Hello,

We sell home appliances under our own name and have them built by contract makers. We want a robot that vacuums hard floors and short carpet and mops the hard floors in one pass, then returns to a tower that charges it and empties its dust. Our customers have pets and little time. We plan 100,000 sets a year in the middle of the market, so cost matters, but it must not feel cheap. The contract maker should be able to build and test it in sections.

The robot must pass under furniture with 115 mm of clear height, and drive and turn between chair legs 400 mm apart. It has to cross rounded door sills up to 15 mm high and stay off stairs. Suction is 6,000 Pa, and it runs three hours at the lowest setting. It holds at least 250 ml of dust and 180 ml of water. The tower must take six full loads before the owner deals with the dust, and without touching it.

Robot and tower, parked together and closed, may take up 600 x 400 mm of floor and 400 mm of height. Together they weigh no more than 7.5 kg.

The robot should notice furniture at a head-on push of no more than 3 N. It must survive 20 N on its front and 50 N on its top; whatever the owner opens on the tower must stand 10 N.

The tower runs on 230 V, draws at most 1,030 W, and takes our usual two-pole lead with an IEC 60320 C17 connector. The set must pass IEC 60335-2-2. Expect hair, grit, damp cloths and daily use.

Everything the owner empties or washes must come out without tools. The battery must be replaceable with an ordinary screwdriver.

Kind regards,
Product management

---

**Turning between chair legs, seeing under sofas**

1. **Round body, drive wheels on its centre line.** It turns within its own 343 mm circle, measured over the rub strip. A flat front would clean corners better, but its corners must stay inside the 200 mm radius that the chair legs leave. That limits a square front to 2 x 200 x sin 45° = 283 mm of width, less than the 288 mm across the wheel modules. One side brush reaches the corners instead; its soft tips bend at chair legs.

2. **A laser scanner in a turret.** The deck is at 83 mm and the turret cap at 102 mm. A camera flush with the deck would save 19 mm, but needs light, and 115 mm is allowed. The cap floats 1 mm on three springs over a switch, so a low rail stops the robot.

**Dust out at the tail**

3. **Bin and tank slide in from behind, and the robot docks backward.** Dust leaves through a flap in the bin's rear wall. Emptying through the brush mouth would need a ramp under the robot and would drag the wet mop over it. The dust space measures about 340 ml after port and latch cup; I count 300 ml as usable. The tank gives 93 x 40 x 56 mm = 208 ml.

4. **The mop clips under the bin.** Its leading edge is a 31° ramp for sills. Water fills a channel first, then drains through four 1.1 mm holes on equal 1.4 mm weirs, so on a level floor each hole gives the cloth the same dose. They span only its middle 132 mm; whether the cloth spreads the water to its ends has to be tested, or the channel must grow.

**Three hours from one pack**

5. **4S2P lithium-ion.** 14.4 V x 5.2 Ah = 75 Wh, or 25 W for three hours. A single row of cells would leave 12.5 W. At full suction the fan, main brush, wheels, scanner and side brush take 40 + 9 + 8 + 2 + 1.5 = 60.5 W, which gives about 1.2 hours. The pack lies ahead of the axle to balance the bin.

**Sills, carpet and hair**

6. **Wheel drive of 56:1.** To lift a loaded robot (an estimated 3.75 kg) over a 15 mm edge, each 35 mm radius wheel needs 18.4 N x 28.7 mm = 0.53 N m. The motor's 15 mN m at its current limit gives 0.75 x 56 x 0.015 = 0.63 N m. Two stages of 15:1 would give 0.17 N m. Speed is 4,600 / 56 = 82 rpm, or 0.3 m/s.

7. **The gearbox is the swing arm.** It drops 22°, which lowers the wheel 25 mm. The spring pushes the wheel down with 14 N x 38.5 / 66 = 8 N at the top, but only about 3 N at the bottom. Grip is therefore weakest in a hole.

8. **Floating main brush.** The roller hangs 52 mm behind its pivot and moves 1.4 mm down and 5.4 mm up. A rubber bellows joins it to the bin. At 8.8:1 it turns at 1,200 rpm with 0.056 N m, or 2.8 N at the fin tips. The side brush shares all but the last of the wheels' gears and gives 0.042 N m, or 0.5 N at 85 mm.

9. **Unlike plastics in mesh.** Acetal runs on nylon throughout the wheel and side brush drives. The main brush's first mesh is acetal on acetal, because it borrows the wheels' second gear. That saves a mould and may cost noise and wear, so the brush pinion must go to nylon.

**Feeling furniture**

10. **One bumper, two light barriers.** It slides 3 mm and swings about its front pillar, so a flank knock trips one side alone. Two springs of 0.23 N/mm, preloaded by 2.7 mm, give 2 x 0.23 x 4.1 = 1.9 N at the 1.4 mm trip point.

**A tower that pulls 18 kPa**

11. **A 2.2 litre bag above the motor.** As drawn in the chamber it fills out to 2.0 litres, or 2.0 / 0.3 = 6.7 loads; 1.5 litres would take five. Suction presses the lid shut with 0.018 N/mm² x 39,100 mm² = 700 N, so the liner is ribbed, the chamber's long walls are fluted, and lips on the liner prop them. Switches under the bag and lid hold the motor off if either is missing or open.

12. **Split at 110 mm.** The upper unit snaps onto the base and lifts off by hand to clear a blockage; I estimate a 35 N pull.

13. **Docking tolerance.** The soft nozzle still covers the port with the robot 10 mm to one side. The charging strips slope at 22° and the contacts have 1.5 mm in hand, so without turning the robot may be only 1.5 / tan 22° = 3.7 mm off. Charging sets the accuracy, and two receivers in the tail steer for it. Whether they hold 3.7 mm is to be tested; if not, the contacts need a longer stroke.

**How it is made at 100,000 a year**

- Shells, chassis, bin and tower: injection-moulded ABS; flame-retardant ABS for the tower housing and bag chamber. These need draft, even walls, and slides for side openings.
- Gears, gear covers, latches: moulded acetal and nylon. Wheels: glass-filled nylon.
- Tyres, bellows, duct, motor and lid gaskets: pressed rubber. Nozzle and keypad: silicone.
- Foam seals, foam filters and cloth: die cut, so they stay flat.
- Headed pins: cold-headed steel. Charging strips: stamped brass, nickel plated.
- Roller core: sawn from ABS tube.
- Bought: motors, fans, scanner, pump, battery, sensors, bag, HEPA filter, hose, supply, inlet, bushes, bearing, dowels and screws.

**Cables**

Looms run under the deck, with slack at the swing arms and brush frame. The top's leads can be plugged while it is held 120 mm above the chassis. The battery's lead has 60 mm of slack.

**Assembly, in sections that can be tested alone**

1. Wheel modules, brush unit, side drive, bin, mop.
2. Chassis: sensors, speaker, caster, side drive, brush unit, wheels, duct, fan, main board.
3. Bumper, then the top with scanner and strips; seven screws from below.
4. Battery, its door, side brush.
5. Tower base with panel and hose; upper unit with motor, chamber and lid; snap together.
6. Slide the robot over its bin and mop; dock, charge and empty.

Service: the bin has one latch, the mop two catches, the roller a snap-on guard. The filter lifts out through the bin's hatch. The side brush has one screw.

**Check against the brief**

- Under furniture: met, 102 of 115 mm.
- Between chair legs: met by the rigid body, 343 of 400 mm; the bristles bend.
- Parked size: met, about 522 x 350 x 342 mm of 600 x 400 x 400 with the bristles at their furthest each way. That leaves 78 mm for the mains plug.
- Mass: met on an estimate of 6.4 of 7.5 kg.
- Sills: to be tested. Torque suffices, but the belly clears only 12 mm, so its sloped front must slide up a 15 mm sill. A square edge would need a friction of 1.4. The caster's roller, 11 mm in radius, meets the sill near axle height; the push has to be worked out, and may call for a larger roller.
- Stairs: to be tested. Four sensors cover front and flanks, none the tail, though the robot docks backward. The mop leaves no place for one there, so the controller backs the robot only over floor that its front sensors have just crossed, right up to the tower; this rule and the stopping distance have to be tested.
- Hard floor and carpet in one pass: missed with the mop on. The cloth cannot lift and would damp the carpet, so the owner takes it off first. The mop needs a motor-driven lift, and the robot a carpet sensor and weight moved forward, since with a full tank it leans on its mop; travel and balance have to be worked out, and may cost room in bin and tank.
- 6,000 Pa: shown only by the fan's rating, just 6,000 Pa; suction at the floor to be tested, and if leaks lower it, the fan must be stronger.
- Three hours: to be tested. At their ratings the brushes, wheels and scanner take 20.5 W of the 25 W, which leaves 4.5 W for fan and electronics. That is tight: the lowest setting must slow the main brush, or the pack must grow.
- Dust and water: met, 300 ml and 208 ml. The mop's lift may take no more than 50 ml and 28 ml of them.
- Six loads: met on volume, 6.7; emptying to be tested, also into a nearly full bag. The bag's collar closes over the dust, but the owner must first pull off an elbow that is dusty inside, which misses "without touching it". The elbow must stay on the riser and the collar shut as the bag is drawn off it; the room for that pull has to be worked out.
- Touch: met by the springs, 1.9 of 3 N; friction to be tested.
- 20 N on the front: to be tested. The front pillar sees 20 x 51 / 112 mm³ = 9 MPa, low for ABS.
- 50 N on top, 10 N on the lid: to be tested.
- Mains power: not shown. The motor takes 1,000 W; the supply's full 24 V x 1.2 A = 29 W, plus its own losses, could pass 1,030 W. The dock board therefore cuts the charging contacts while the motor runs. Board, relay and beacon then draw an estimated 3 W, which makes 1,003 W. The 27 W left are under 3% of the motor's rating: its maker must hold every motor to 1,027 W, or it must be smaller.
- C17 lead: met by a C18 inlet. IEC 60335-2-2: to be tested.
- Tool-free cleaning: met for bin, filter, mop, roller and bag; the side brush needs a screwdriver, but the owner neither empties nor washes it. Battery: met, four screws.
- Building in sections: met; the drives, bin and both tower units are complete before they go together.
- Hair, grit, damp cloths, daily use: not shown. The life of motors, gears and roller bearing has to be worked out, then run with hair and grit. Parked, the damp cloth stays on the floor; the mop's lift must hold it clear there too.
- Cost: not costed; parts, moulds and labour have to be priced before release. Feel: to be judged on samples.

**Weak spots I must still settle**

- With bin and tank full but no mop, the centre of mass lies, by estimate, almost over the axle. The mop props the tail as long as it cannot lift, but for carpet the owner may take it off with the tank full, so weight must move forward.
- Chassis, bin and wheel have sharp inside corners, which need radii, then drop tests.
- The toolmaker must check the shut-offs of shell, bumper, tower base and mop carrier, and the gates of turret cap, bin latch and second gear.

The model that follows still lacks the changes to mop and bag that I call for against the brief, the weight moved forward, the nylon brush pinion and the inside radii. I hold back release until all are in.

design.py (build123d, millimetres) builds the pieces and their assembly, and ends with product, the parts list, where each made piece names the folder of its shop programs. Its other words: bodies: what moves as one, the first standing still; joins: how the copies of a body hold; joints: a tree, each at 0 in the pose drawn; stops: copies that meet at the end of a range; couples: gears, screws, belts and cables; followers: pushed along until they touch; rolls: how it runs on the floor; springs: their two ends; cables: drawn only; order: each copy with the way it comes from, and how far; show: about six seconds of the product at work; along: threaded on before the wire is fixed; bends: pressed aside as the other moves; limbs: a latch, tab or flap that bends as part of its piece; yearly: how many are made in a year; spec: the ratings, loads, sizes and flows of such a product; drives: what moves each axis; tools: tool points with their payload. Part 1 of 4:

FILE: design.py
"""Self-emptying robot vacuum and mop, docked tail first at its tower. The robot faces -x; its left is -y."""
import math
from functools import cache

from build123d import *


# Mouldings
WALL, THIN, DRAFT, SHELL_DRAFT, FULL_DRAFT = 2.0, 1.8, 0.6, 0.5, 1.2
PLAY, PRESS, GLUE = 0.2, 0.04, 0.06  # on a diameter: running clearance, interference, room for glue
LEAD_IN = 0.4
SMALL, LARGE = 2.2, 2.9  # thread-forming screws
BOSS = {SMALL: 5.2, LARGE: 6.4}
PILOT = {SMALL: 1.75, LARGE: 2.3}
CLEAR = {SMALL: 2.5, LARGE: 3.2}

# Body
BODY_R, RIM_Z, DECK_Z, BELLY_Z = 167, 22, 83, 12
FLOOR_Z = BELLY_Z + WALL
PLATE_R, PLATE_Z = 154, 80.8
CEILING_Z = PLATE_Z - WALL
SKIRT_END = 87  # degrees from the tail
FRONT_R, FRONT_TOP = 163, 30  # the chassis' wall behind the bumper
GRILLE_COLUMNS = [(21, 37), (42, 55), (60, 71), (75, 83), (87.5, 93.5)]  # x from, to
GRILLE_Z, GRILLE_PITCH, GRILLE_ROWS, GRILLE_SLOT, GRILLE_FIELD = 30, 5.15, 10, 2.4, (55, 85.5)
GRILLE_OPEN = (range(1, 4), range(2, 9))  # columns, rows
TURRET_X, TURRET_R, TURRET_RING_R, TURRET_EAVE_Z, TURRET_Z = -28, 35.5, 42, 93.5, 102
TURRET_POSTS, TURRET_SCREW_R = (270, 30, 150), 39
CAP_TRAVEL, CAP_SWITCH_R = 1, 38.5  # the cap floats over the scanner's switch
SHOULDER_SEAM_Z = 79.2
TAIL_Y, TAIL_Z, TAIL_EYE_D, TAIL_SCREW_X, TAIL_EAR_Z = 24, 74.5, 5, 150, 71.2  # the two docking eyes in the tail
KEY_XS, KEY_D = (-117, -97), 21
SPRUE_AT, SPRUE_D = (32, 0), 6  # where the deck's sprue is drilled out
CUP_Z = 72  # sunk screw cups of the deck
PLATE_SCREWS = [(120, 40), (120, -40), (-100, 95), (-100, -95)]
STRIP_ANGLE, STRIP_SEAT_R, STRIP_LENGTH, STRIP_Z, STRIP_HEIGHT, STRIP_T = 22, 165.6, 36, 73.8, 4.4, 0.5
STRIP_TAB, STRIP_TAB_W, STRIP_HOLE = 11, 7, 7.5
PILLAR_D, PILLAR_Z, PILLAR_TOP, SPIGOT_D = 11.4, 64, 66.4, 6.4  # the pillars that carry the shell
GUIDE_PILLARS = [(-149, 0), (-30, 151), (-30, -151)]
PILLARS = [*GUIDE_PILLARS, (30, 151), (30, -151), (100, 80), (100, -80)]

# Bumper
BUMPER_R, BUMPER_Z, BUMPER_TOP, BUMPER_LIP_R, BUMPER_END, BUMPER_TRAVEL = 170, 23, 80.4, 160, 88.6, 3
RUB_TOP, RUB_END, RIM_SOCKETS = 32, 94.4, (91.5, 83)  # the sockets under the bumper's ends and under the skirt, in degrees
BUMPER_SWING = BUMPER_TRAVEL / (2 * GUIDE_PILLARS[1][1])  # radians about the front pillar, until one end is back and the other still out
BUMPER_SIDE = BUMPER_SWING * (GUIDE_PILLARS[1][0] - GUIDE_PILLARS[0][0])
HANGER_R = 162
WINDOW_ANGLES, WINDOW_Z, WINDOW_W, WINDOW_H = (195.5, 164.5, 105.5), 53, 11, 22
BUMPER_SPRING_Y, BUMPER_SPRING_Z, BUMPER_SEAT_X, CRADLE_X = 14, 33.2, -166.5, -152
FLAG_X, FLAG_Y, FLAG_Z, FLAG_TOP, FLAG_POST = -140, 62, 50, 64.2, (-142, 51)

# Gears
FINE, COARSE, PINION, SHIFT, BACKLASH = 0.6, 0.8, 12, 0.2, 0.12
GEAR, OUTPUT_GEAR, IDLER, ROLLER_GEAR = 47, 44, 34, 27
PIN_D, JOURNAL_D, BUSH_D, BUSH_Z, BUSH_PLAY, HEX_AF = 2, 10, 13, (0.5, 6.5), 0.14, 6  # the bush is 10 H7 as fitted; nylon swells by 0.08
CASE_WALL, FIRST_Z, SECOND_Z, GEAR_WIDTH, OUTPUT_WIDTH = 1.9, 2.5, 6.7, 3.5, 4.7
FIRST_LENGTH, SECOND_LENGTH, PINION_Z, GEAR_Z = 8.4, 9.6, (2.4, 7.4), 0.3
LONG_BOX = dict(split=12, ceiling=17, teeth=11.3, pin=16, pins_at=(1.9, 0.8))  # three stages: wheels and side brush
SHORT_BOX = dict(split=9, ceiling=12.8, teeth=7.1, pin=14, pins_at=(0.8, 0.8))  # main brush
FINE_SPAN = FINE * (PINION + GEAR) / 2
LONG_RATIO = (GEAR / PINION) ** 2 * OUTPUT_GEAR / PINION  # 56 : 1
BRUSH_RATIO = GEAR / PINION * ROLLER_GEAR / PINION  # 8.8 : 1
MOTORS = {  # can, its length, shaft, bearing boss, pitch of the two holes, their thread
    "wheel": (24.4, 31, 2, 6.4, 17, 3), "brush": (27.7, 38, 2.3, 10, 16, 2.5), "side": (32, 19.5, 2, 6.4, 16, 2.5)}

# Wheel modules
WHEEL_R, WHEEL_W, RIM_R, TREAD_BLOCKS, TREAD_DEPTH = 35, 18, 27.5, 20, 1.5
BOX_Y, ARM_ANGLE, ARM_PIVOT, ARM_DROP, PIVOT_D = 122, 162, (-66, -1), 22, 4  # pivot from the axle
ARM_TOE, ARM_EYE, ARM_SPRING_Y, HOOK_X = (-66, -10), (-50, 37.5), 132.5, 24
WHEEL_EARS = [(-14.4, 27.4), (-27.6, -13.8), (23.5, 0)]
HOOD_PLAN = [(-72, 85), (-34, 85), (-34, 101), (38, 101), (38, 124), (30, 142), (-72, 142)]  # inside
HOOD_Z, HOOD_SCREWS, DROP_SWITCH = 67, [(-42, 78.5), (-5, 148.5), (44.5, 112)], (-55, 108)

# Caster
CASTER_X, CASTER_TRAIL, CASTER_R, CASTER_W, CASTER_WELL_Z, FORK_Z, STEM_D, STEM_TOP, AXLE_D = -118, 8, 11, 16, 32, 14, 4, 42, 3

# Main brush
ROLLER_X, ROLLER_Z, ROLLER_R, TUNNEL_R, TUNNEL_Y, FRAME_Z = 15, 19.5, 20, 21.5, 81, 8  # the fins bend 0.5 on the floor
ROLLER_Y, CORE_D, CORE_WALL, SLEEVE_BORE, FINS, FIN_TWIST, ROLLER_ENGAGE = (-70, 78), 18, 1.5, 17.5, 6, 25, 8.5
FRAME_PIVOT_X, FRAME_ARM_Y, SADDLE_Y, SADDLE_TOP, SADDLE_PITCH, TRUNNION_D, FRAME_FLOAT, FRAME_SINK = -37, 50, 55, 23, 13, 5, 6, 1.5
FRAME_LUG, GUARD_SNAP_Y, GUARD_Z = 25.8, 62, 5.8
THROAT_Y, THROAT_Z, SNOUT_X, THROAT_FOLDS, FOLD_PITCH, THROAT_NECK, YOKE_X = 25, (28, 40), 42, 3, 5, 3.5, (57.9, 60.3)
BRUSH_OPENING_X, BRUSH_OPENING_END, CAP_W, BEARING = -15, 47, 15, (5, 11, 5)
BRUSH_EARS = [(17, -24.3), (-39, -13.6), (-34.4, -44.3)]

# Side brush
SIDE_AT, SIDE_BOX_Z, SIDE_ANGLE, SIDE_R, SIDE_SQUARE, SIDE_HUB_Z, SIDE_TURN = (-97, 94), 35.8, 245, 85, 5.5, 7.6, 208
SIDE_EARS, SIDE_MOUNTS = [(22, 21.6), (22, -21.6), (74, 0)], [(40, 23), (6, -25.5)]

# Air path
FAN_AT, FAN_Z, FAN_R, FAN_OUTLET, FAN_INLET_D, FAN_SCREWS = (75, -106), 44, 29, -68, 28, [(49, -131), (52, -81)]
DUCT_Y, DUCT_Z = (-112, -88), (26, 39)
FOAM_R, FOAM_W, FOAM_Z, FOAM_T = 155, 42, (37, 74), 5

# Bin and tank
BIN_X, BIN_Y, BIN_Z, BIN_TOP, BIN_R, BAY_TOP = 62, 72, 9, 66.5, 166.5, 69
WING_X, WING_Y, STEP_Y, STEP_Z = 108, 124, 93, 22.5
TANK_Y, FILTER_X, FILTER_Y, HATCH = 28, (76, 138), (-56, -44), (72, 142, -64, 22)
FILTER_SEAT, FILTER_SEAL, PREFILTER_T = FILTER_Y[0] - 2.7, (4, 4), 3  # the seal's width and thickness
HATCH_R, HATCH_Z, COLLAR_Z, HATCH_SEAL = 7, BIN_TOP + WALL - THIN, BIN_TOP - 1.4, (1.4, 3.4)
TUBE, NIPPLE_D, TUBE_X, GROMMET = 3, 2.8, 131, (6.4, 5)  # silicone tube 2 x 3, the nipples that it grips, its notch in the tank's wall
FILL_AT, FILL_D, PUMP_AT, PUMP_D, PUMP_LENGTH, DRIP_AT, PEGS = (125, 50), 14, (127, 82), 16, 34, (114, 77), [(90, 40), (90, -30)]
PORT_X, PORT_Y, PORT_Z, FLAP_AT, FLAP_OPEN = 140, 22.8, (10.8, 37), (145.3, 31.5), 70
LATCH_X, LATCH_Y, LATCH_FLOOR, LATCH_Z, LATCH_POST_X, LATCH_TRAVEL = 146.2, 12.9, 44.8, 55, 157, 3
PUMP_PLUG = (96, 108, 30, 36)  # y from, to, z from, to
FLAP_WIRE, FLAP_COIL_R, FLAP_TURNS, FLAP_PITCH, FLAP_LEG, FLAP_PRELOAD = 0.4, 1.6, 7, 0.45, 10, 45

# Mop
MOP_X, MOP_Z, MOP_RIM_Z, MOP_CHEEK_Z, CLOTH_T, TAPE_T = 77, 2.6, 8.6, 21.2, 3, 0.5  # the carrier presses the cloth on the floor
MOP_NOSE = [(77, 4.6), (67, 16), (77.5, 18), (82, 21.2)]  # x, z
HEM_AT, HEM_D, HEM_Y = (80.5, 4.6), 4.2, 140  # the cord in the cloth's leading edge; its groove runs out through both cheeks
RAMP_X, RAMP_Y, DRIP_HOLES, DRIP_D, WEIR = 67, (120, 143), (-66, -22, 22, 66), 1.1, 1.4
CATCH_X, CATCH_Z, CATCH_POST, CATCH_TRAVEL, CATCH_SPRING = (87, 113.5), (6.5, 18.4), (99, 118), 3.2, (92, 96, 108, 10)
CATCH_KEY, RAIL_X, RAIL_Y, RAIL_Z = (113, 129), (109, 117), 104, 13
TAPES = [(95, 0), (135, 0)]

# Electrics
BATTERY_AT, BATTERY_SIZE, BATTERY_ROOF, BATTERY_PLUG, DOOR_SCREWS = (-70, -11), (37, 133), 53, 6, [(x, y) for x in (-95.5, -44.5) for y in (-43, 22)]
BOARD_X, BOARD_Y, BOARD_Z, BOARD_T = (-132, -68), 66, 59, 1.6
BOARD_SCREWS = [(-74, 48), (-74, -48), (-126, 15), (-126, -15)]
PLUGS = {"battery": (-74.5, -34), "fan": (-72.8, -18), "scanner": (-72.5, 13), "brush": (-72.8, 25), "charge": (-72.5, 37), "side": (-127.5, 34),
         "pump": (-102, 52), "speaker": (-111.5, 52), "wall sensor": (-113, 62), "left tail": (-72.5, -6.5), "right tail": (-72.5, 2.5)}
PLUGS |= {f"{hand} {name}": (x, s * y) for hand, s in (("left", -1), ("right", 1)) for name, x, y in (
    ("wheel", -82, 61.5), ("drop", -94, 62), ("cliff", -103, 62), ("barrier", -124, 62), ("front cliff", -128, 5.5), ("eye", -128, 22.5))}
CLIFFS, CLIFF_Z, CLIFF_SIZE, CLIFF_EAR = [(-150, 32), (-150, -32), (-86, 128), (-86, -128)], 19, (8, 16), (7.6, 6)
SPEAKER_AT, SPEAKER_D, PUMP_PLUG_SCREW = (80, 112), 28, (96, 102)
BATTERY_LEAD, WHEEL_LEAD, TUBE_Z = (-63.5, -62), (-47, 88.6), BIN_TOP - GROMMET[1] / 2
SCANNER_MOTOR, BELT_Z, HEAD_R, BELT_R, PULLEY_R, BELT_D = 48, 75, 31.5, 31, 4, 1.6

# Tower, about its own middle
TOWER_X, TOWER_D, TOWER_W, TOWER_R = 250, 160, 270, 50
TOWER_WALL, SEAM_Z, LID_Z, TOWER_TOP = 2.5, 110, 310, 341.5
TAB_W, TAB_TOP, TAB_Y, NOTCH_Z = 62.5, 173, 131.4, (127, 138)
BARB_W, BARB_Y, BARB_Z, TAB_SWING = 20, (TAB_Y - 0.6, TAB_Y + 0.4), (149.2, 150, 157), 1.5  # a barb inside each tab: tip and root; foot, tip and head
RECESS_Y, RECESS_TOP, RECESS_R, PANEL_X = 82, 103, 35, -58
BLOCK_Y, BLOCK_Z, BLOCK_TIP, CONTACT_AT, CONTACT_D = (45, 61), (64, 80.5), (-86.2, -91.5), (53, 76), 4.4
OVAL_Y, OVAL_Z, OVAL_W, OVAL_H = -47, 229, 64, 110
GRIP_W, GRIP_Z, SHOULDER = 48, (322, 338), (14, 25)
HINGE_X, HINGE_Y, HINGE_R, HINGE_D, LID_OPEN, GASKET_W = 84.5, (12, 24, 36), 3.3, 3, 100, 5
MAGNET_AT, MAGNET, MAGNET_SUNK, CHAMBER_WALL = (-64.5, 76), (10, 3), 0.25, 2.5
FLUTE_X, FLUTE_YS, FLUTE_W, BAG_X, BAG_SWITCH, LID_SWITCH = 74, (-70, -32, 6, 44), 17, 64, (0, 65), (0, 118)
NOZZLE_Y, NOZZLE_Z, BEACON_Z, RISER_Y, RISER_D, SOLE_Z = 29, 24.5, 88, 90, 32, 2
TOWER_PILLARS, FEET = [(x, y) for x in (-48, 48) for y in (-105, 105)], [(x, y) for x in (-55, 55) for y in (-88, 88)]
BLOWER_Y, BLOWER_Z, BLOWER_D, CHAMBER_Z, CHAMBER_TOP, ELBOW_Z = -45, 116, 108, 204, 307.8, 280
LINER_SCREWS = [(x, y) for x in (-45, 45) for y in (-85, 85)]
LINK_AT, INLET_AT, VENT_Y, VENT_Z = (-45, 85), (55, 165), (-77, -13), (126, 170)
DOCK_BOARD, DOCK_BOARD_Z, DOCK_SCREWS = (-70, 12, 22, 70), 118, [(-66, 26), (8, 26), (-66, 66), (8, 66)]
DOCK_PLUGS = {"inlet": (-7, 31), "supply": (-7, 45), "motor": (-7, 62.5), "24 V": (-44, 26), "base": (-54, 63), "interlock": (-54, 26)}
SUPPLY, SUPPLY_SCREWS = (18, 68, 28, 82), [(43, 23), (43, 87)]

SIDES = (-1, 1)  # left, right


# Sketches and features

def polar(r, angle, at=(0, 0)):
    return at[0] + r * math.cos(math.radians(angle)), at[1] + r * math.sin(math.radians(angle))


def lean(height, draft=DRAFT):
    """How far a drafted wall moves over this height."""
    return height * math.tan(math.radians(draft))


def both(points):
    return [(x, side * y) for side in SIDES for x, y in points]


def rect(x0, x1, y0, y1, r=0):
    with BuildSketch(mode=Mode.PRIVATE) as sketch:
        with Locations(((x0 + x1) / 2, (y0 + y1) / 2)):
            RectangleRounded(abs(x1 - x0), abs(y1 - y0), r) if r else Rectangle(abs(x1 - x0), abs(y1 - y0))
    return sketch.face()


def disc(d, at=(0, 0), bore=0):
    with BuildSketch(mode=Mode.PRIVATE) as sketch:
        with Locations(tuple(at)):
            Circle(d / 2)
            if bore:
                Circle(bore / 2, mode=Mode.SUBTRACT)
    return sketch.face()


def discs(d, points, bore=0):
    return [disc(d, at, bore) for at in points]


def regular(across_flats, sides):
    with BuildSketch(mode=Mode.PRIVATE) as sketch:
        RegularPolygon(across_flats / 2, sides, major_radius=False)
    return sketch.face()


def outline(corners):
    """A polygon; a third number rounds its corner."""
    face = Face(Wire.make_polygon([c[:2] for c in corners]))
    for x, y, r in (c for c in corners if len(c) > 2):
        face = face.fillet_2d(r, [face.vertices().sort_by_distance((x, y, 0))[0]])
    return face if face.normal_at().Z > 0 else -face


def around(circles):
    """The outline that a band takes round circles (x, y, r)."""
    furthest = lambda a: max(circles, key=lambda c: c[0] * math.cos(a) + c[1] * math.sin(a) + c[2])
    touched = [furthest(math.radians(k + 0.3)) for k in range(360)]
    chain = [c for k, c in enumerate(touched) if c != touched[k - 1]]
    pairs = list(zip(chain, chain[1:] + chain[:1]))
    normals = [math.degrees(math.atan2(b[1] - a[1], b[0] - a[0]) - math.acos((a[2] - b[2]) / math.dist(a[:2], b[:2]))) for a, b in pairs]
    edges = []
    for k, (a, b) in enumerate(pairs):
        start, end = normals[k - 1], normals[k]
        edges.append(Edge.make_three_point_arc(*(polar(a[2], t, a) for t in (start, start + (end - start) % 360 / 2, end))))
        edges.append(Edge.make_line(polar(a[2], end, a), polar(b[2], end, b)))
    return Face(Wire(edges))


def slot(a, b, width):
    return around([(*a, width / 2), (*b, width / 2)])


def grown(face, by):
    return Face(face.outer_wire().offset_2d(by, kind=Kind.INTERSECTION))


def less(face, *holes):
    return face.cut(*holes).face()


def common(a, b):
    return a.intersect(b).faces()[0]


def turn(shape, angle):
    return shape.rotate(Axis.Z, angle)


def prism(face, start, end, draft=DRAFT, plane=Plane.XY):
    """The face drawn along the plane's normal from start to end, narrowing by the draft on its way."""
    solid = Solid.extrude(face.moved(Pos(0, 0, start)), (0, 0, end - start))
    if draft:
        walls = [f for f in solid.faces() if abs(f.normal_at().Z) < 0.01]
        solid = solid.draft(walls, Plane((0, 0, start), z_dir=(0, 0, end - start)), draft)
    return solid.moved(plane.location)


def pad(faces, start, end, draft=DRAFT, plane=Plane.XY, mode=Mode.ADD):
    """Extrudes sketches from their root, with draft."""
    add([prism(f, start, end, draft, plane) for f in (faces if isinstance(faces, list) else [faces])], mode=mode)


def pocket(faces, mouth, bottom, draft=DRAFT, plane=Plane.XY):
    pad(faces, mouth, bottom, draft, plane, Mode.SUBTRACT)


def plate(faces, start, end, plane=Plane.XY):
    pad(faces, start, end, 0, plane)


def pierce(faces, start, end, plane=Plane.XY):
    pocket(faces, start, end, 0, plane)


def swept(profile, start=0, arc=360):
    """A profile (r, z) turned about z."""
    return turn(Solid.revolve(outline(profile).moved(Plane.XZ.location), arc, Axis.Z), start)


def lathe(profile, start=0, arc=360, mode=Mode.ADD):
    add(swept(profile, start, arc), mode=mode)


def lead_ins(d, points, z, into):
    """Chamfers the mouths of holes; into: 1 if they run up from z, -1 if down."""
    add([Solid.make_cone(d / 2 + LEAD_IN, d / 2 - 0.1, LEAD_IN + 0.1, Plane((*at, z), z_dir=(0, 0, into))) for at in points], mode=Mode.SUBTRACT)


def pilots(points, mouth, bottom, screw):
    pocket(discs(PILOT[screw], points), mouth, bottom, SHELL_DRAFT)
    lead_ins(PILOT[screw], points, mouth, math.copysign(1, bottom - mouth))


def bosses(points, root, tip, screw, depth=None):
    """Screw bosses, cored down to the wall or to this depth."""
    pad(discs(BOSS[screw], points), root, tip)
    pilots(points, tip, tip + math.copysign(depth, root - tip) if depth else root, screw)


def pillars(points, root, top, d):
    """Hollow pillars: a screw goes up inside each and bears under its top."""
    pad(discs(d, points), root, top)
    pocket(discs(d - 2 * THIN + lean(8), points), root - 4, top - WALL)
    pierce(discs(CLEAR[LARGE], points), top - WALL, top + 3)


def mirrored(piece):
    with BuildPart() as part:
        mirror(piece, about=Plane.XZ)
    return part.part


def sheet(face, thickness):
    with BuildPart() as part:
        extrude(face, amount=thickness, dir=(0, 0, 1))
    return part.part


def turned(profile):
    with BuildPart() as part:
        lathe(profile)
    return part.part


ALONG_X, ALONG_Y = Plane.YZ, Plane.XZ  # sketches in (y, z) drawn along +x, and in (x, z) drawn along -y


# The robot's body, about the robot's middle on the floor

def hood_plan(side, more=0):
    return outline([(x, side * y) for x, y in HOOD_PLAN]) if not more else Face(hood_plan(side).outer_wire().offset_2d(more))


def battery_plan(more):
    (x, y), (w, length) = BATTERY_AT, BATTERY_SIZE
    return rect(x - w / 2 - more, x + w / 2 + more, y - length / 2 - more, y + length / 2 + more, 3 + more)


def door_plan(more):
    ears = [around([(*at, 4.5 + more), (BATTERY_AT[0], at[1], 12 + more)]) for at in DOOR_SCREWS]
    return battery_plan(2.4 + more).fuse(*ears).clean().face()


def cliff_plans(more):
    w, length = (v / 2 + more for v in CLIFF_SIZE)
    return [turn(rect(-w, w, -length, length), math.degrees(math.atan2(y, x))).moved(Pos(x, y)) for x, y in CLIFFS]


def side_box(at):
    """A point of the side brush's gearbox, on the chassis."""
    return polar(at[1], SIDE_ANGLE - 90, polar(at[0], SIDE_ANGLE, SIDE_AT))


BELLY = [(0, BELLY_Z), (146, BELLY_Z), (159.5, 15.5), (FRONT_R, RIM_Z)]
CLIFF_SCREWS = [polar(math.hypot(x, y) - CLIFF_EAR[0], math.degrees(math.atan2(y, x))) for x, y in CLIFFS]
CORNER_X, BAY_X, BAY_Y = 64, BIN_X + 0.3, BIN_Y - 0.1


@cache
def make_chassis():
    corner_z = RIM_Z + WALL
    with BuildPart() as part:
        # Dished belly with its rim; a ledge under the skirt at each side, and a screen behind the bumper's ends
        lathe([*BELLY, (FRONT_R - 0.1, FRONT_TOP), (FRONT_R - 1.7, FRONT_TOP), (FRONT_R - THIN, RIM_Z + 0.4), (158.3, 17.3), (145.8, FLOOR_Z), (0, FLOOR_Z)])
        for start in (60, -SKIRT_END):
            lathe([(159.5, 15.5), (165, 18.5), (BODY_R - 0.3, RIM_Z), (162, RIM_Z)], start, SKIRT_END - 60)
        for start in (80, -96):
            screen = swept([(FRONT_R - 0.1, FRONT_TOP), (FRONT_R - 0.6, 76), (FRONT_R - 1.7, 76), (FRONT_R - 2.2, FRONT_TOP), (FRONT_R - 2.3, 21), (FRONT_R - 1, 21)], start, 16)
            add(screen.intersect(prism(rect(-11.8, 23, -170, 170), 20, 77)).solid())
        # The tail is open for the bin; its corners stand high over the mop's cheeks
        pierce([rect(CORNER_X - 1, 180, -180, 180), rect(BAY_X - 1, 180, -BAY_Y - 1, BAY_Y + 1)], 0, RIM_Z)
        pierce([rect(CORNER_X - 1, 180, -180, 180)], RIM_Z, 80)
        inside = disc(2 * (BODY_R - 2.5))
        plate([common(inside, rect(CORNER_X - WALL, WING_X - 0.2, s * (BAY_Y + 1), s * 180)) for s in SIDES], RIM_Z, corner_z)
        dish = lambda x, corner, y, bay: prism(outline([(x, -175), (corner, -175), (corner, -y), (bay, -y), (bay, y), (corner, y), (corner, 175), (x, 175)]), RIM_Z, BELLY_Z)
        add(dish(40, CORNER_X, BAY_Y, BAY_X).cut(dish(30, CORNER_X - WALL, BAY_Y + 2.6, BAY_X - 2.6)).intersect(swept([*BELLY, (0, RIM_Z)])).solid())
        # Walls of the bin bay, whose tops are the bin's rails
        bay = lambda end: less(rect(BAY_X - 2.6, end, -BAY_Y - 2.6, BAY_Y + 2.6), rect(BAY_X, 180, -BAY_Y, BAY_Y))
        pad([bay(WING_X - 1), *[common(inside, rect(WING_X - 2.6, WING_X - 0.2, s * (BAY_Y + 1), s * 180)) for s in SIDES]], RIM_Z, BIN_TOP - PLAY)
        pocket(rect(BAY_X - 5, BAY_X + 2, -THROAT_Y - 7, THROAT_Y + 7), 70, RIM_Z)
        pad(rect(*YOKE_X, -THROAT_Y - 10, THROAT_Y + 10), FLOOR_Z, THROAT_Z[1] + 6)  # a yoke holds the throat's neck
        pocket(rect(YOKE_X[0] - 1, YOKE_X[1] + 1, -THROAT_Y - THROAT_NECK - 0.5, THROAT_Y + THROAT_NECK + 0.5), THROAT_Z[1] + 6, THROAT_Z[0] - THROAT_NECK, FULL_DRAFT)
        pocket([rect(WING_X - 5, WING_X + 2, DUCT_Y[0] - 2.6, DUCT_Y[1] + 2.6), rect(WING_X - 5, WING_X + 2, PUMP_PLUG[0] - 1, PUMP_PLUG[1] + 1)], 70, corner_z)
        # Collars under the wheel hoods, the brush opening with the ledge that the frame sinks to
        collars = [prism(hood_plan(s, THIN + 0.1), BELLY_Z, RIM_Z) for s in SIDES]
        add([c.intersect(swept([*BELLY, (0, RIM_Z)])).solid() for c in collars])
        pocket([hood_plan(s) for s in SIDES], RIM_Z, BELLY_Z - 1, -DRAFT)
        opening_y = HOOD_PLAN[2][1] - THIN - 0.2
        pad(rect(BRUSH_OPENING_X - WALL, BRUSH_OPENING_X, -opening_y - 1, opening_y + 1), FLOOR_Z, ROLLER_Z - TRUNNION_D / 2 - lean(BRUSH_OPENING_X - FRAME_PIVOT_X, FRAME_SINK))
        pierce(rect(BRUSH_OPENING_X, BRUSH_OPENING_END, -opening_y + 0.5, opening_y - 0.5), BELLY_Z, FLOOR_Z)
        # Battery well with the door's rebate
        plate(door_plan(THIN), FLOOR_Z, FLOOR_Z + WALL)
        pad(battery_plan(2.8), FLOOR_Z, BATTERY_ROOF + WALL)
        pierce(door_plan(0.2), BELLY_Z, FLOOR_Z)
        pocket(battery_plan(0.8), FLOOR_Z, BATTERY_ROOF)
        pierce(slot(*[(BATTERY_LEAD[0], BATTERY_LEAD[1] + s * 6.5) for s in SIDES], 9), BATTERY_ROOF, BATTERY_ROOF + WALL)
        pad(discs(BOSS[SMALL], DOOR_SCREWS), FLOOR_Z + WALL, 24)
        pilots(DOOR_SCREWS, FLOOR_Z, 22.5, SMALL)
        # Caster well and the bearing of its stem
        pad(disc(49.4, (CASTER_X, 0)), FLOOR_Z, CASTER_WELL_Z + WALL, 1)
        pocket(disc(45.4, (CASTER_X, 0)), BELLY_Z, CASTER_WELL_Z, 1)
        pad(disc(8.4, (CASTER_X, 0)), CASTER_WELL_Z + WALL, STEM_TOP - PLAY)
        pocket(disc(STEM_D + PLAY, (CASTER_X, 0)), CASTER_WELL_Z, STEM_TOP, -DRAFT)
        lead_ins(STEM_D + 2 * PLAY, [(CASTER_X, 0)], STEM_TOP - PLAY, -1)
        # Saddles of the brush frame
        saddle_screws = both([(FRAME_PIVOT_X + s * SADDLE_PITCH / 2, SADDLE_Y) for s in SIDES])
        pad([slot(saddle_screws[k], saddle_screws[k + 1], BOSS[SMALL]) for k in (0, 2)], FLOOR_Z, SADDLE_TOP)
        pocket([rect(FRAME_PIVOT_X - 2.7, FRAME_PIVOT_X + 2.7, s * (SADDLE_Y - 4), s * (SADDLE_Y + 4)) for s in SIDES], SADDLE_TOP, ROLLER_Z - TRUNNION_D / 2 - PLAY / 2)
        pilots(saddle_screws, SADDLE_TOP, FLOOR_Z + 1, SMALL)
        # Cradles of the bumper's springs, sockets of the cliff sensors and the speaker, posts of the exhaust foam
        with BuildPart(mode=Mode.PRIVATE) as ribs:
            for y in (-BUMPER_SPRING_Y, BUMPER_SPRING_Y):
                pad(less(common(disc(2 * FRONT_R - 1.4), rect(-170, CRADLE_X + WALL, y - 4.9, y + 4.9)), rect(-170, CRADLE_X + 0.2, y - 3.1, y + 3.1)), BELLY_Z, BUMPER_SPRING_Z + 5)
                ramp = outline([(CRADLE_X + 0.3, BELLY_Z), (CRADLE_X + 5.5, BELLY_Z), (CRADLE_X + 5.1, 46), (CRADLE_X + 4.2, 46), (CRADLE_X + 0.5, BUMPER_SPRING_Z + 4)])
                add(prism(ramp, -20, 20, 0, ALONG_Y).intersect(prism(rect(-160, -140, y - 1.1, y + 1.1), BELLY_Z, 47)).solid())  # squeezes the spring as the bumper is lowered
                pad(rect(-161.4, CRADLE_X + 1, y - 0.9, y + 0.9), BELLY_Z, FRONT_TOP)
            pad(cliff_plans(1.6), BELLY_Z, CLIFF_Z + 2.8)
            pad(discs(BOSS[SMALL] + 0.3, CLIFF_SCREWS), BELLY_Z, CLIFF_Z + CLIFF_EAR[1])
            pad([turn(rect(FOAM_R + 0.5, FRONT_R - 0.8, -1, 1), FAN_OUTLET)], BELLY_Z, FOAM_Z[0])
            pad([turn(rect(FOAM_R + 0.5, FOAM_R + 6, s * (FOAM_W / 2 - 0.7), s * (FOAM_W / 2 + 1.8)), FAN_OUTLET) for s in SIDES], BELLY_Z, FOAM_Z[1])
            pierce(rect(CORNER_X - 1, 180, -180, 180), BELLY_Z, RIM_Z + 1)
            pad(discs(BOSS[LARGE], both(HOOD_SCREWS)), BELLY_Z, RIM_Z)
            pad(discs(BOSS[LARGE] + 1.8, [side_box(p) for p in SIDE_MOUNTS]), BELLY_Z, SIDE_BOX_Z - WALL)
            pad(discs(BOSS[LARGE] + 1.8, FAN_SCREWS), BELLY_Z, FAN_Z)
            pad(discs(BOSS[SMALL] + 2, both([FLAG_POST])), BELLY_Z, FLAG_Z)
            pad(discs(PILLAR_D, PILLARS[:5]), BELLY_Z, PILLAR_Z, 1)
            pad(rect(PILLARS[0][0], CASTER_X - 23.5, -4.5, 4.5), BELLY_Z, CASTER_WELL_Z + WALL)
            pad([rect(x - 4.5, x + 4.5, math.copysign(HOOD_PLAN[-1][1] + 1, y), y) for x, y in PILLARS[1:3]], BELLY_Z, RIM_Z)
            pad([rect(x - 1.3, x + 1.3, y + math.copysign(3.5, y), y + math.copysign(8, y)) for x, y in GUIDE_PILLARS[1:]], BELLY_Z, PILLAR_Z)  # carry the bumper's side tongues
            lathe([*[(r, z + 1) for r, z in BELLY], (BODY_R, RIM_Z + 1), (BODY_R, 90), (0, 90)], mode=Mode.INTERSECT)
        add(ribs.part)
        pierce(cliff_plans(0.15), CLIFF_Z - PLAY, CLIFF_Z + 2.8)
        pocket(cliff_plans(-0.6), BELLY_Z, CLIFF_Z)
        pilots(CLIFF_SCREWS, CLIFF_Z + CLIFF_EAR[1], CLIFF_Z - 2, SMALL)
        plate(disc(SPEAKER_D + 3, SPEAKER_AT, SPEAKER_D + PLAY), corner_z, corner_z + 3)
        pierce(discs(2.5, [SPEAKER_AT, *[polar(7, a, SPEAKER_AT) for a in range(0, 360, 60)]]), RIM_Z, corner_z)
        pierce(disc(JOURNAL_D + 2, SIDE_AT), BELLY_Z, FLOOR_Z)
        pocket(discs(3, both([polar(164, RIM_SOCKETS[1])])), BELLY_Z, RIM_Z - 1.6)
        # Pillars for the shell, and the screw holes of all that stands on the chassis
        corners = lambda x, y, more: rect(x - 3.8 - more, WING_X - 2.7 + 0.7 * more, math.copysign(BAY_Y + 2.7 - 0.7 * more, y), y + math.copysign(3.8 + more, y))
        pad([corners(x, y, WALL) for x, y in PILLARS[5:]], RIM_Z, PILLAR_Z)
        plate(discs(SPIGOT_D, PILLARS), PILLAR_Z, PILLAR_TOP)
        pocket([corners(x, y, 0) for x, y in PILLARS[5:]], RIM_Z, PILLAR_Z - WALL)
        pocket(discs(PILLAR_D - 2 * THIN, PILLARS[:5]), BELLY_Z, PILLAR_Z - WALL, 1)
        pocket(discs(CLEAR[LARGE] + 0.2, PILLARS), PILLAR_Z - WALL, PILLAR_TOP, FULL_DRAFT)
        pilots(both(HOOD_SCREWS), RIM_Z, FLOOR_Z, LARGE)
        for points, top, screw in (([side_box(p) for p in SIDE_MOUNTS], SIDE_BOX_Z - WALL, LARGE), (FAN_SCREWS, FAN_Z, LARGE), (both([FLAG_POST]), FLAG_Z, SMALL)):
            pilots(points, top, top - 8.5, screw)
            pocket(discs(BOSS[screw] - 1.6, points), BELLY_Z, top - 10.5)
        pad(discs(7, BOARD_SCREWS[2:]), CASTER_WELL_Z + WALL, BOARD_Z)
        pad(discs(BOSS[SMALL], BOARD_SCREWS[:2]), BATTERY_ROOF + WALL, BOARD_Z)
        pilots(BOARD_SCREWS, BOARD_Z, BOARD_Z - 5.4, SMALL)
        pocket(discs(3.6, BOARD_SCREWS[2:]), CASTER_WELL_Z, BOARD_Z - 7.5)
        bosses([PUMP_PLUG_SCREW], corner_z, PUMP_PLUG[2], SMALL)
    return part.part


def make_battery_door():
    with BuildPart() as part:
        plate(door_plan(0), BELLY_Z, FLOOR_Z)
        (x, y), (w, length) = BATTERY_AT, BATTERY_SIZE
        pad([rect(x + s * (w / 2 - THIN), x + s * w / 2, y - length / 2 + 4, y + length / 2 - 4) for s in SIDES], FLOOR_Z, FLOOR_Z + 3.5)  # ribs under the cells' round edges
        pierce(discs(CLEAR[SMALL], DOOR_SCREWS), BELLY_Z, FLOOR_Z)
    return part.part


def skirt_r(z):
    return BODY_R - lean(z - RIM_Z, SHELL_DRAFT)


def grille_slots(side, through):
    """The open slots of a side grille, or the blind ones."""
    tools = []
    for column, (x0, x1) in enumerate(GRILLE_COLUMNS):
        for row in range(GRILLE_ROWS):
            if (column in GRILLE_OPEN[0] and row in GRILLE_OPEN[1]) == through:
                z = GRILLE_Z + row * GRILLE_PITCH
                shape = outline([(x0, z + GRILLE_SLOT / 2), (x0 + 1.3, z - GRILLE_SLOT / 2), (x1 - 1.3, z - GRILLE_SLOT / 2), (x1, z + GRILLE_SLOT / 2)])
                tools.append(prism(shape, -side * math.sqrt((skirt_r(z) - WALL - 0.3) ** 2 - x1**2), -side * 175, 0, ALONG_Y))
    return tools


def strip_slots():
    """The ways of the charging strips' tabs through the shell."""
    top = STRIP_Z - STRIP_T + 0.2
    return [prism(rect(s * 56.5, s * 66.5, top - 1.2, top), 148.5, 175, 0, ALONG_X) for s in SIDES]


def tail_holes():
    return [prism(disc(TAIL_EYE_D + PLAY, (s * TAIL_Y, TAIL_Z)), 161, 175, 0, ALONG_X) for s in SIDES]


def bay_opening():
    return prism(rect(-WING_Y - 0.5, WING_Y + 0.5, 10, BAY_TOP), 100, 175, 0, ALONG_X)


TURRET_SCREWS = [polar(TURRET_SCREW_R, a, (TURRET_X, 0)) for a in (60, 180, 300)]
SCANNER_SCREWS = [polar(TURRET_SCREW_R, a, (TURRET_X, 0)) for a in (45, 120, 240, 315)]
TAIL_SCREWS = both([(TAIL_SCREW_X, TAIL_Y)])
STRIP_SCREWS = both([polar(STRIP_SEAT_R - STRIP_HOLE, STRIP_ANGLE)])


@cache
def make_shell():
    under_rim = BUMPER_TOP + 0.3
    with BuildPart() as part:
        # Deck, sunk for the top plate; its rim overhangs the bumper
        lathe([(0, CEILING_Z), (PLATE_R + 2.3, CEILING_Z), (PLATE_R + 2.3, under_rim), (162, under_rim), (162, 82.4, 1), (PLATE_R + 0.3, DECK_Z), (PLATE_R + 0.3, PLATE_Z), (0, PLATE_Z)])
        # Skirt of the rear half, with its rounded shoulder
        lathe([(BODY_R, RIM_Z), (skirt_r(82.1), 82.1, 4.2), (160, 82.55), (160, under_rim), (skirt_r(80.3) - WALL, 80.3, 2.4), (BODY_R - WALL, RIM_Z)], -SKIRT_END, 2 * SKIRT_END)
        seam = skirt_r(SHOULDER_SEAM_Z) - 0.7
        lathe([(seam, SHOULDER_SEAM_Z), (BODY_R, SHOULDER_SEAM_Z), (BODY_R, 82), (seam - 0.1, 82)], mode=Mode.SUBTRACT)
        add(bay_opening(), mode=Mode.SUBTRACT)
        # A louvred grille each side: three columns are open, the rest are blind
        lining = swept([(0, RIM_Z), (BODY_R - 0.8, RIM_Z), (skirt_r(80) - 0.8, 80), (0, 80)])
        for side in SIDES:
            add([*grille_slots(side, True), *[tool.cut(lining) for tool in grille_slots(side, False)]], mode=Mode.SUBTRACT)
            rows = [GRILLE_Z + row * GRILLE_PITCH + GRILLE_SLOT / 2 + 0.7 for row in range(GRILLE_ROWS)]
            start = min(side * a for a in GRILLE_FIELD)
            add([swept([(skirt_r(z) - 0.25, z), (skirt_r(z) + 0.25, z - 0.8), (skirt_r(z) + 0.25, z + 0.8)], start, GRILLE_FIELD[1] - GRILLE_FIELD[0]) for z in rows], mode=Mode.SUBTRACT)
        # Flat seats of the charging strips, backed from inside
        for side in SIDES:
            backing = prism(turn(rect(STRIP_SEAT_R - WALL, BODY_R, -19, 19), side * STRIP_ANGLE), 81, BAY_TOP)
            add(backing.intersect(swept([(0, RIM_Z), (skirt_r(78) - 1, RIM_Z), (skirt_r(78) - 1, 78.5), (164.4, 80.8), (0, 80.8)])).solid())
            pierce(turn(rect(STRIP_SEAT_R, 175, -22, 22), side * STRIP_ANGLE), STRIP_Z - 1.2, STRIP_Z + STRIP_HEIGHT + 0.2)
        add([*strip_slots(), *tail_holes()], mode=Mode.SUBTRACT)
        bosses(TAIL_SCREWS, CEILING_Z, TAIL_EAR_Z + WALL, SMALL)
        bosses(STRIP_SCREWS, under_rim + 0.5, STRIP_Z - STRIP_T, SMALL, 7)
        # Ribs: stiffeners, two guides over the bin, the latch's keeper
        plate([rect(x - 0.6, x + 0.6, -y, y) for x, y in ((45, 100), (100, 70), (-75, 130))], CEILING_Z, CEILING_Z - 2.5)
        pad([rect(BIN_X + 4, 138, s * 67.2, s * 68.8) for s in SIDES], CEILING_Z, BAY_TOP - 0.2)
        pad(rect(LATCH_X + 3.2, LATCH_X + 5.8, -10, 10), CEILING_Z, BAY_TOP)
        # Bosses for the chassis' pillars; cups for the top plate's screws
        pad(discs(7.8, PILLARS), CEILING_Z + 1.9, PILLAR_TOP)
        pilots(PILLARS, PILLAR_TOP, CEILING_Z, LARGE)
        pad(discs(9.2, PLATE_SCREWS), CEILING_Z, CUP_Z)
        pocket(discs(BOSS[SMALL] + 0.4, PLATE_SCREWS), PLATE_Z, CUP_Z + WALL)
        pierce(discs(CLEAR[SMALL], PLATE_SCREWS), CUP_Z, CUP_Z + WALL)
        # The deck is sunk under the turret's cap; cups for the cap's springs and pegs, bosses for the scanner
        sunk = PLATE_Z - CAP_TRAVEL
        plate(disc(2 * (TURRET_RING_R + 3), (TURRET_X, 0)), CEILING_Z, sunk - WALL)
        pierce(disc(2 * TURRET_RING_R + 2.4, (TURRET_X, 0)), sunk, PLATE_Z)
        pad(discs(10.8, TURRET_SCREWS), sunk - WALL, CUP_Z)
        pocket(discs(SPRINGS["cap"][0] + 0.8, TURRET_SCREWS), sunk, CUP_Z + WALL)
        pierce(discs(BOSS[SMALL] + PLAY, TURRET_SCREWS), CUP_Z, CUP_Z + WALL)
        bosses(SCANNER_SCREWS, sunk - WALL, CUP_Z, SMALL)
        pierce([disc(2 * HEAD_R + 3, (TURRET_X, 0)), disc(4, (TURRET_X + CAP_SWITCH_R, 0))], sunk - WALL, sunk)
        pierce([*discs(KEY_D - 5, [(x, 0) for x in KEY_XS]), disc(SPRUE_D, SPRUE_AT)], CEILING_Z, PLATE_Z)
    return part.part


def keys_plan(more):
    return disc(KEY_D + 2 * more, (KEY_XS[0], 0)).fuse(disc(KEY_D + 2 * more, (KEY_XS[1], 0))).clean().face()


def make_top_plate():
    with BuildPart() as part:
        lathe([(0, PLATE_Z), (PLATE_R, PLATE_Z), (PLATE_R, DECK_Z - 0.5), (PLATE_R - 0.5, DECK_Z), (0, DECK_Z)])
        pierce([disc(2 * TURRET_RING_R + 0.6, (TURRET_X, 0)), keys_plan(0.2)], PLATE_Z, DECK_Z)
        pierce(keys_plan(2.7), PLATE_Z, PLATE_Z + 1)  # rebate for the keypad's flange
        pierce(rect(TURRET_X - 3.5, TURRET_X - 2.5, -PLATE_R, PLATE_R), DECK_Z - 0.4, DECK_Z)  # the seam across the deck
        bosses(PLATE_SCREWS, PLATE_Z, CUP_Z + WALL, SMALL)
    return part.part


def make_keypad():
    keys = [(x, 0) for x in KEY_XS]
    with BuildPart() as part:
        plate(keys_plan(2.5), PLATE_Z, PLATE_Z + 1)
        plate(keys_plan(0), PLATE_Z, DECK_Z + 0.2)
        pierce(discs(KEY_D - 4, keys), PLATE_Z, DECK_Z - 1)
        pad(discs(4.4, keys), DECK_Z - 1, BOARD_Z + BOARD_T + 5.5, 1)  # stems down to the board's switches
    return part.part


def make_turret_cap():
    """About the scanner's axis. Pressed down, or rocked back by a rail that passes over the bumper, it works the scanner's switch."""
    inner = TURRET_R - 2.3
    with BuildPart() as part:
        lathe([(TURRET_R, TURRET_EAVE_Z), (TURRET_R - 0.2, TURRET_Z - 1.2, 1.8), (32.4, TURRET_Z - 1.2), (32, TURRET_Z - 0.5), (20, TURRET_Z), (0, TURRET_Z),
               (0, TURRET_Z - WALL), (20, TURRET_Z - WALL), (inner - 0.2, TURRET_Z - 3, 1), (inner, TURRET_EAVE_Z)])
        lathe([(TURRET_R + 0.5, PLATE_Z), (TURRET_RING_R, PLATE_Z), (TURRET_RING_R, DECK_Z, 0.5), (TURRET_R + 0.5, DECK_Z + 0.3)])
        legs = swept([(inner + 0.15, PLATE_Z), (TURRET_R + 2, PLATE_Z), (TURRET_R + 2, DECK_Z), (TURRET_R + 0.15, DECK_Z + 1.6), (TURRET_R, TURRET_EAVE_Z), (inner, TURRET_EAVE_Z)])
        post = outline([(-2.3, PLATE_Z), (2.3, PLATE_Z), (2.5, TURRET_EAVE_Z - 0.05, 2), (6, TURRET_EAVE_Z + 0.05), (6, TURRET_Z), (-6, TURRET_Z), (-6, TURRET_EAVE_Z + 0.05), (-2.5, TURRET_EAVE_Z - 0.05, 2)])
        add([turn(prism(post, 20, 45, 0, ALONG_X).intersect(legs).solid(), a) for a in TURRET_POSTS])
        bosses([(x - TURRET_X, y) for x, y in TURRET_SCREWS], PLATE_Z, CUP_Z, SMALL)
    return part.part


def make_charging_strip():
    """Its back is z = 0, its lower edge y = 0; the tab bends back under that edge."""
    t = STRIP_T
    with BuildPart() as part:
        plate(rect(-STRIP_LENGTH / 2, STRIP_LENGTH / 2, 0, STRIP_HEIGHT, 1), 0, t)
        bend = outline([(1, t), (-2 * t, t, 2 * t), (-2 * t, -STRIP_TAB), (-t, -STRIP_TAB), (-t, 0, t), (1, 0)])
        plate(bend, -STRIP_TAB_W / 2, STRIP_TAB_W / 2, ALONG_X)
        pierce(disc(CLEAR[SMALL], (0, -STRIP_HOLE)), 0, 2, ALONG_Y)
    return part.part


def bumper_r(z):
    return BUMPER_R - lean(z - BUMPER_Z, SHELL_DRAFT)


def window_plan(more=0):
    return slot((0, WINDOW_Z - (WINDOW_H - WINDOW_W) / 2), (0, WINDOW_Z + (WINDOW_H - WINDOW_W) / 2), WINDOW_W + 2 * more)


def window_holes(tighter=0):
    """Flared, so that a straight slide leaves each."""
    return [turn(prism(window_plan(-0.15 - tighter), BUMPER_R - 3.2, BUMPER_R + 1, -17, ALONG_X), a) for a in WINDOW_ANGLES]


def tongue_plans(r=HANGER_R):
    """The bumper's three tongues, which ride on the chassis' pillars."""
    return [common(disc(2 * r), face) for face in (rect(-170, -143.6, -9, 9), *[rect(-38.6, -24.4, s * 144.9, s * 170) for s in SIDES])]

@cache
def make_bumper(tighter=0):
    lip_z, tongue_z = BUMPER_TOP - THIN, PILLAR_Z + 0.2
    with BuildPart() as part:
        lathe([(BUMPER_R, BUMPER_Z), (bumper_r(BUMPER_TOP), BUMPER_TOP, 3.5), (BUMPER_LIP_R, BUMPER_TOP), (BUMPER_LIP_R, lip_z),
               (bumper_r(lip_z) - WALL, lip_z - 0.3, 1.6), (BUMPER_R - WALL, BUMPER_Z)], BUMPER_END, 360 - 2 * BUMPER_END)
        add(window_holes(tighter), mode=Mode.SUBTRACT)
        # Tongues hung from the lip. The front one runs in a slot, the side ones in windows, so that the bumper also swings; their ends are the stops
        plate(tongue_plans(), tongue_z, tongue_z + WALL)
        hanger = [(HANGER_R, tongue_z), (HANGER_R + 0.2, lip_z + 0.1), (BUMPER_LIP_R, lip_z + 0.1), (BUMPER_LIP_R, lip_z), (BUMPER_LIP_R - 0.2, tongue_z)]
        add([swept(hanger).intersect(prism(face, tongue_z, BUMPER_TOP, -FULL_DRAFT)).solid() for face in tongue_plans(180)])
        stay = swept([(HANGER_R - 0.5, tongue_z), (BUMPER_R - 1.5, tongue_z), (BUMPER_R - 1.8, lip_z - 1), (BUMPER_R - 3, lip_z + 0.5), (HANGER_R - 0.5, lip_z + 0.5)])
        add(stay.intersect(prism(rect(-175, -150, -0.7, 0.7), BUMPER_TOP, tongue_z - 1)).solid())  # takes a knock straight to the front tongue
        r = SPIGOT_D / 2
        pierce([rect(x - BUMPER_TRAVEL - r, x + r, y - r - side, y + r + side, 2) for (x, y), side in zip(GUIDE_PILLARS, (PLAY, BUMPER_SIDE, BUMPER_SIDE))], tongue_z, tongue_z + WALL)
        # Flags for the two light barriers, which break at 1.4: a knock on one flank moves its flag by 2.1 and the other by 0.9. Seats and pegs of the two springs
        web = swept([(BUMPER_LIP_R, lip_z + 0.5), (BUMPER_LIP_R, FLAG_TOP), (150, FLAG_TOP), (150, FLAG_Z + 4), (BUMPER_R - 1.3, FLAG_Z + 4), (BUMPER_R - 1.8, lip_z - 1), (BUMPER_R - 3, lip_z + 0.5)])
        add([web.intersect(prism(rect(-170, FLAG_X - 0.9, s * FLAG_Y - 0.9, s * FLAG_Y + 0.9), BUMPER_TOP, FLAG_Z)).solid() for s in SIDES])
        seats = [(s * BUMPER_SPRING_Y, BUMPER_SPRING_Z) for s in SIDES]
        plate(discs(7, seats), BUMPER_SEAT_X - 1.7, BUMPER_SEAT_X, ALONG_X)
        pad(discs(4.2, seats), BUMPER_SEAT_X, BUMPER_SEAT_X + 4, 5, ALONG_X)
    return part.part


def make_rub_strip():
    with BuildPart() as part:
        lathe([(BUMPER_R + 0.1, RUB_TOP), (BUMPER_R + 1.3, RUB_TOP, 0.4), (BUMPER_R + 1.4, BUMPER_Z - 0.4), (167.4, 17.8), (165.2, 17.8), (165.2, 19.2),
               (BUMPER_R - WALL, BUMPER_Z), (BUMPER_R, BUMPER_Z)], RUB_END, 360 - 2 * RUB_END)
        # Its foot runs on under the bumper's ends
        lathe([(BUMPER_R, BUMPER_Z), (BUMPER_R, BUMPER_Z - 0.4), (167.4, 17.8), (165.2, 17.8), (165.2, 19.2), (BUMPER_R - WALL, BUMPER_Z)], BUMPER_END, 360 - 2 * BUMPER_END)
        pocket(discs(2.4, both([polar(168.3, RIM_SOCKETS[0])])), 17, 20.4)
    return part.part


SENSOR_X, SENSOR_SIZE, WINDOW_BACK = 163.5, (8, 12), 166.2  # the infrared sensors behind the bumper's windows


def make_sensor_window():
    """On the robot's +x axis."""
    shell = lambda out: swept([(0, 30), (bumper_r(30) + out, 30), (bumper_r(76) + out, 76), (0, 76)], -20, 40)
    w, h = (v / 2 for v in SENSOR_SIZE)
    with BuildPart() as part:
        add(prism(window_plan(), WINDOW_BACK, 171, 1, ALONG_X).intersect(shell(0)).solid())
        add(prism(window_plan(2), WINDOW_BACK, 175, 0, ALONG_X).intersect(shell(-WALL)).solid())
        pad(rect(-w - 1.2, w + 1.2, WINDOW_Z - h - 1.2, WINDOW_Z + h + 1.2), WINDOW_BACK, SENSOR_X, 1, ALONG_X)
        pierce(rect(-w - GLUE, w + GLUE, WINDOW_Z - h - GLUE, WINDOW_Z + h + GLUE), SENSOR_X, SENSOR_X + 2.7, ALONG_X)
        pocket(rect(-w + 1, w - 1, WINDOW_Z - h + 1, WINDOW_Z + h - 1), WINDOW_BACK, 167.8, 2, ALONG_X)
    return part.part


# Gears and gearboxes. A box lies on z = 0, where its motor bears, with its output at the origin

def teeth(count, module, shift):
    """Involute teeth of 20 degrees, the first on +x."""
    angle = math.radians(20)
    pitch = module * count / 2
    base, tip, root = pitch * math.cos(angle), pitch + module * (0.9 + shift), pitch - module * (1.2 - shift)
    involute = lambda r: math.tan(math.acos(base / r)) - math.acos(base / r)
    half = lambda r: math.degrees((math.pi / 2 + 2 * shift * math.tan(angle) - BACKLASH / 2 / module) / count + involute(pitch) - involute(max(r, base)))
    foot = max(base, root)
    flank = [foot, (2 * foot + tip) / 3, tip]
    edges = []
    for middle in (360 * k / count for k in range(count)):
        for way in (-1, 1):
            edges.append(Edge.make_three_point_arc(*(polar(r, middle + way * half(r)) for r in flank)))
            if foot > root:
                edges.append(Edge.make_line(polar(root, middle + way * half(root)), polar(foot, middle + way * half(foot))))
        edges.append(Edge.make_line(polar(tip, middle - half(tip)), polar(tip, middle + half(tip))))
        edges.append(Edge.make_line(polar(root, middle + half(root)), polar(root, middle + 360 / count - half(root))))
    return Face(Wire(edges))


def meshed(at, phase, count, other_at, other_count):
    """The angle at which a gear's teeth fall into the gaps of its neighbour."""
    line = math.degrees(math.atan2(other_at[1] - at[1], other_at[0] - at[0]))
    return (line + 180 - (0.5 - (line - phase) * count / 360) * 360 / other_count) % (360 / other_count)


def long_train(angle):
    """Axes and angles of second gear, first gear and motor, in a line from the output."""
    second = polar(COARSE * (PINION + OUTPUT_GEAR) / 2, angle)
    first = polar(FINE_SPAN, angle, second)
    motor = polar(FINE_SPAN, angle, first)
    second_phase = meshed((0, 0), 0, OUTPUT_GEAR, second, PINION)
    first_phase = meshed(second, second_phase, GEAR, first, PINION)
    return [(*second, second_phase), (*first, first_phase), (*motor, meshed(first, first_phase, GEAR, motor, PINION))]


def brush_train():
    """Idler, second gear and motor, folded over the roller."""
    idler = polar(COARSE * (ROLLER_GEAR + IDLER) / 2, -95)
    second = polar(COARSE * (IDLER + PINION) / 2, -135, idler)
    motor = polar(FINE_SPAN, 138, second)
    idler_phase = meshed((0, 0), 0, ROLLER_GEAR, idler, IDLER)
    second_phase = meshed(idler, idler_phase, IDLER, second, PINION)
    return [(*idler, idler_phase), (*second, second_phase), (*motor, meshed(second, second_phase, GEAR, motor, PINION))]


def motor_holes(kind, train):
    """The motor's two screws stand square to the line of its mesh."""
    angle = math.degrees(math.atan2(train[2][1] - train[1][1], train[2][0] - train[1][0])) + 90
    return angle, [polar(MOTORS[kind][4] / 2, angle + a, train[2]) for a in (0, 180)]


TRAINS = {"wheel": long_train(ARM_ANGLE), "side": long_train(0), "brush": brush_train()}
BOXES = {  # sizes, inside radius round each axis, screw ears, where the two gears on pins begin and end
    "wheel": (LONG_BOX, (18.8, 15.2, 15.2, 11.7), WHEEL_EARS, [(SECOND_Z, SECOND_Z + SECOND_LENGTH), (FIRST_Z, FIRST_Z + FIRST_LENGTH)]),
    "side": (LONG_BOX, (18.8, 15.2, 15.2, 11.7), SIDE_EARS, [(SECOND_Z, SECOND_Z + SECOND_LENGTH), (FIRST_Z, FIRST_Z + FIRST_LENGTH)]),
    "brush": (SHORT_BOX, (12.2, 14.8, 15.2, 11.7), BRUSH_EARS, [(SHORT_BOX["teeth"], SHORT_BOX["teeth"] + OUTPUT_WIDTH), (FIRST_Z, FIRST_Z + SECOND_LENGTH)])}


def box_plan(kind, more=0):
    return around([(*at[:2], r + more) for at, r in zip([(0, 0), *TRAINS[kind]], BOXES[kind][1])])


def ear_plans(kind, ears, width):
    nearest = lambda at: min([(0, 0), *[a[:2] for a in TRAINS[kind]]], key=lambda a: math.dist(a, at))
    return [slot(at, nearest(at), width) for at in ears]


def gear_case(kind):
    """The motor's half of a gearbox."""
    box, _, ears, stacks = BOXES[kind]
    train, floor = TRAINS[kind], WALL
    pad([box_plan(kind, CASE_WALL), *ear_plans(kind, ears, BOSS[SMALL] + 0.4)], 0, box["split"], FULL_DRAFT)
    pocket(box_plan(kind), box["split"], floor, FULL_DRAFT)
    pad(disc(BUSH_D + 3.6), floor, BUSH_Z[1], FULL_DRAFT)
    pierce(disc(BUSH_D - 2 * PRESS), BUSH_Z[0], 3)  # the bush is shut in between this ledge and the gear
    pierce(disc(JOURNAL_D + 1), 0, BUSH_Z[0])
    pocket(disc(BUSH_D + 0.25), BUSH_Z[1], 3, 2.3)  # leads the bush in
    for at, (start, _), foot in zip(train, stacks, box["pins_at"]):
        pad(disc(5, at[:2]), floor, start - PLAY, 2)
        pierce(disc(PIN_D - 0.03, at[:2]), foot, box["split"])
    pierce([disc(MOTORS[kind][3] + 0.1, train[2][:2]), *discs(MOTORS[kind][5] + 0.3, motor_holes(kind, train)[1])], 0, floor)
    pilots(ears, box["split"], 0.8, SMALL)


def gear_cover(kind):
    box, _, ears, stacks = BOXES[kind]
    pins, top = [at[:2] for at in TRAINS[kind][:2]], box["ceiling"] + THIN
    pad(box_plan(kind, CASE_WALL - lean(box["split"], FULL_DRAFT)), box["split"], top, FULL_DRAFT)
    plate(ear_plans(kind, ears, BOSS[SMALL]), box["split"], box["split"] + WALL)
    pocket(box_plan(kind), box["split"], box["ceiling"], FULL_DRAFT)
    for at, (_, end), foot in zip(pins, stacks, box["pins_at"]):  # the pins are shut in between two blind holes
        tip = foot + box["pin"] + 0.1
        pad(disc(5, at), box["ceiling"], end + PLAY, 2)
        if tip > top:
            pad(disc(5, at), top, tip + 0.8, 10)
        pierce(disc(PIN_D + 0.06, at), end + PLAY, tip)
    pierce([disc(JOURNAL_D + PLAY), *discs(CLEAR[SMALL], ears)], box["split"] - 2, top)
    lead_ins(JOURNAL_D + PLAY, [(0, 0)], box["ceiling"], 1)


def motor_pinion(shaft):
    with BuildPart() as part:
        plate(teeth(PINION, FINE, SHIFT), *PINION_Z)
        pierce(disc(shaft - 0.05), *PINION_Z)
        lead_ins(shaft - 0.3, [(0, 0)], PINION_Z[0], 1)
    return part.part


def make_motor_pinion():
    return motor_pinion(MOTORS["wheel"][2])


def make_brush_pinion():
    return motor_pinion(MOTORS["brush"][2])


def compound_gear(module, length):
    with BuildPart() as part:
        plate(teeth(GEAR, FINE, -SHIFT), GEAR_Z, GEAR_Z + GEAR_WIDTH)
        pierce(disc(23, bore=5.4), GEAR_Z, 2)
        plate(disc(5.4), 0, 2)
        plate(teeth(PINION, module, SHIFT), GEAR_Z + GEAR_WIDTH, length)
        pierce(disc(PIN_D + 0.12), 0, length)
    return part.part


def make_first_gear():
    return compound_gear(FINE, FIRST_LENGTH)


def make_second_gear():
    return compound_gear(COARSE, SECOND_LENGTH)


def make_idler_gear():
    with BuildPart() as part:
        plate(teeth(IDLER, COARSE, -SHIFT), 0, OUTPUT_WIDTH)
        pierce(disc(21, bore=6), 2, OUTPUT_WIDTH)
        pierce(disc(PIN_D + 0.12), 0, OUTPUT_WIDTH)
    return part.part
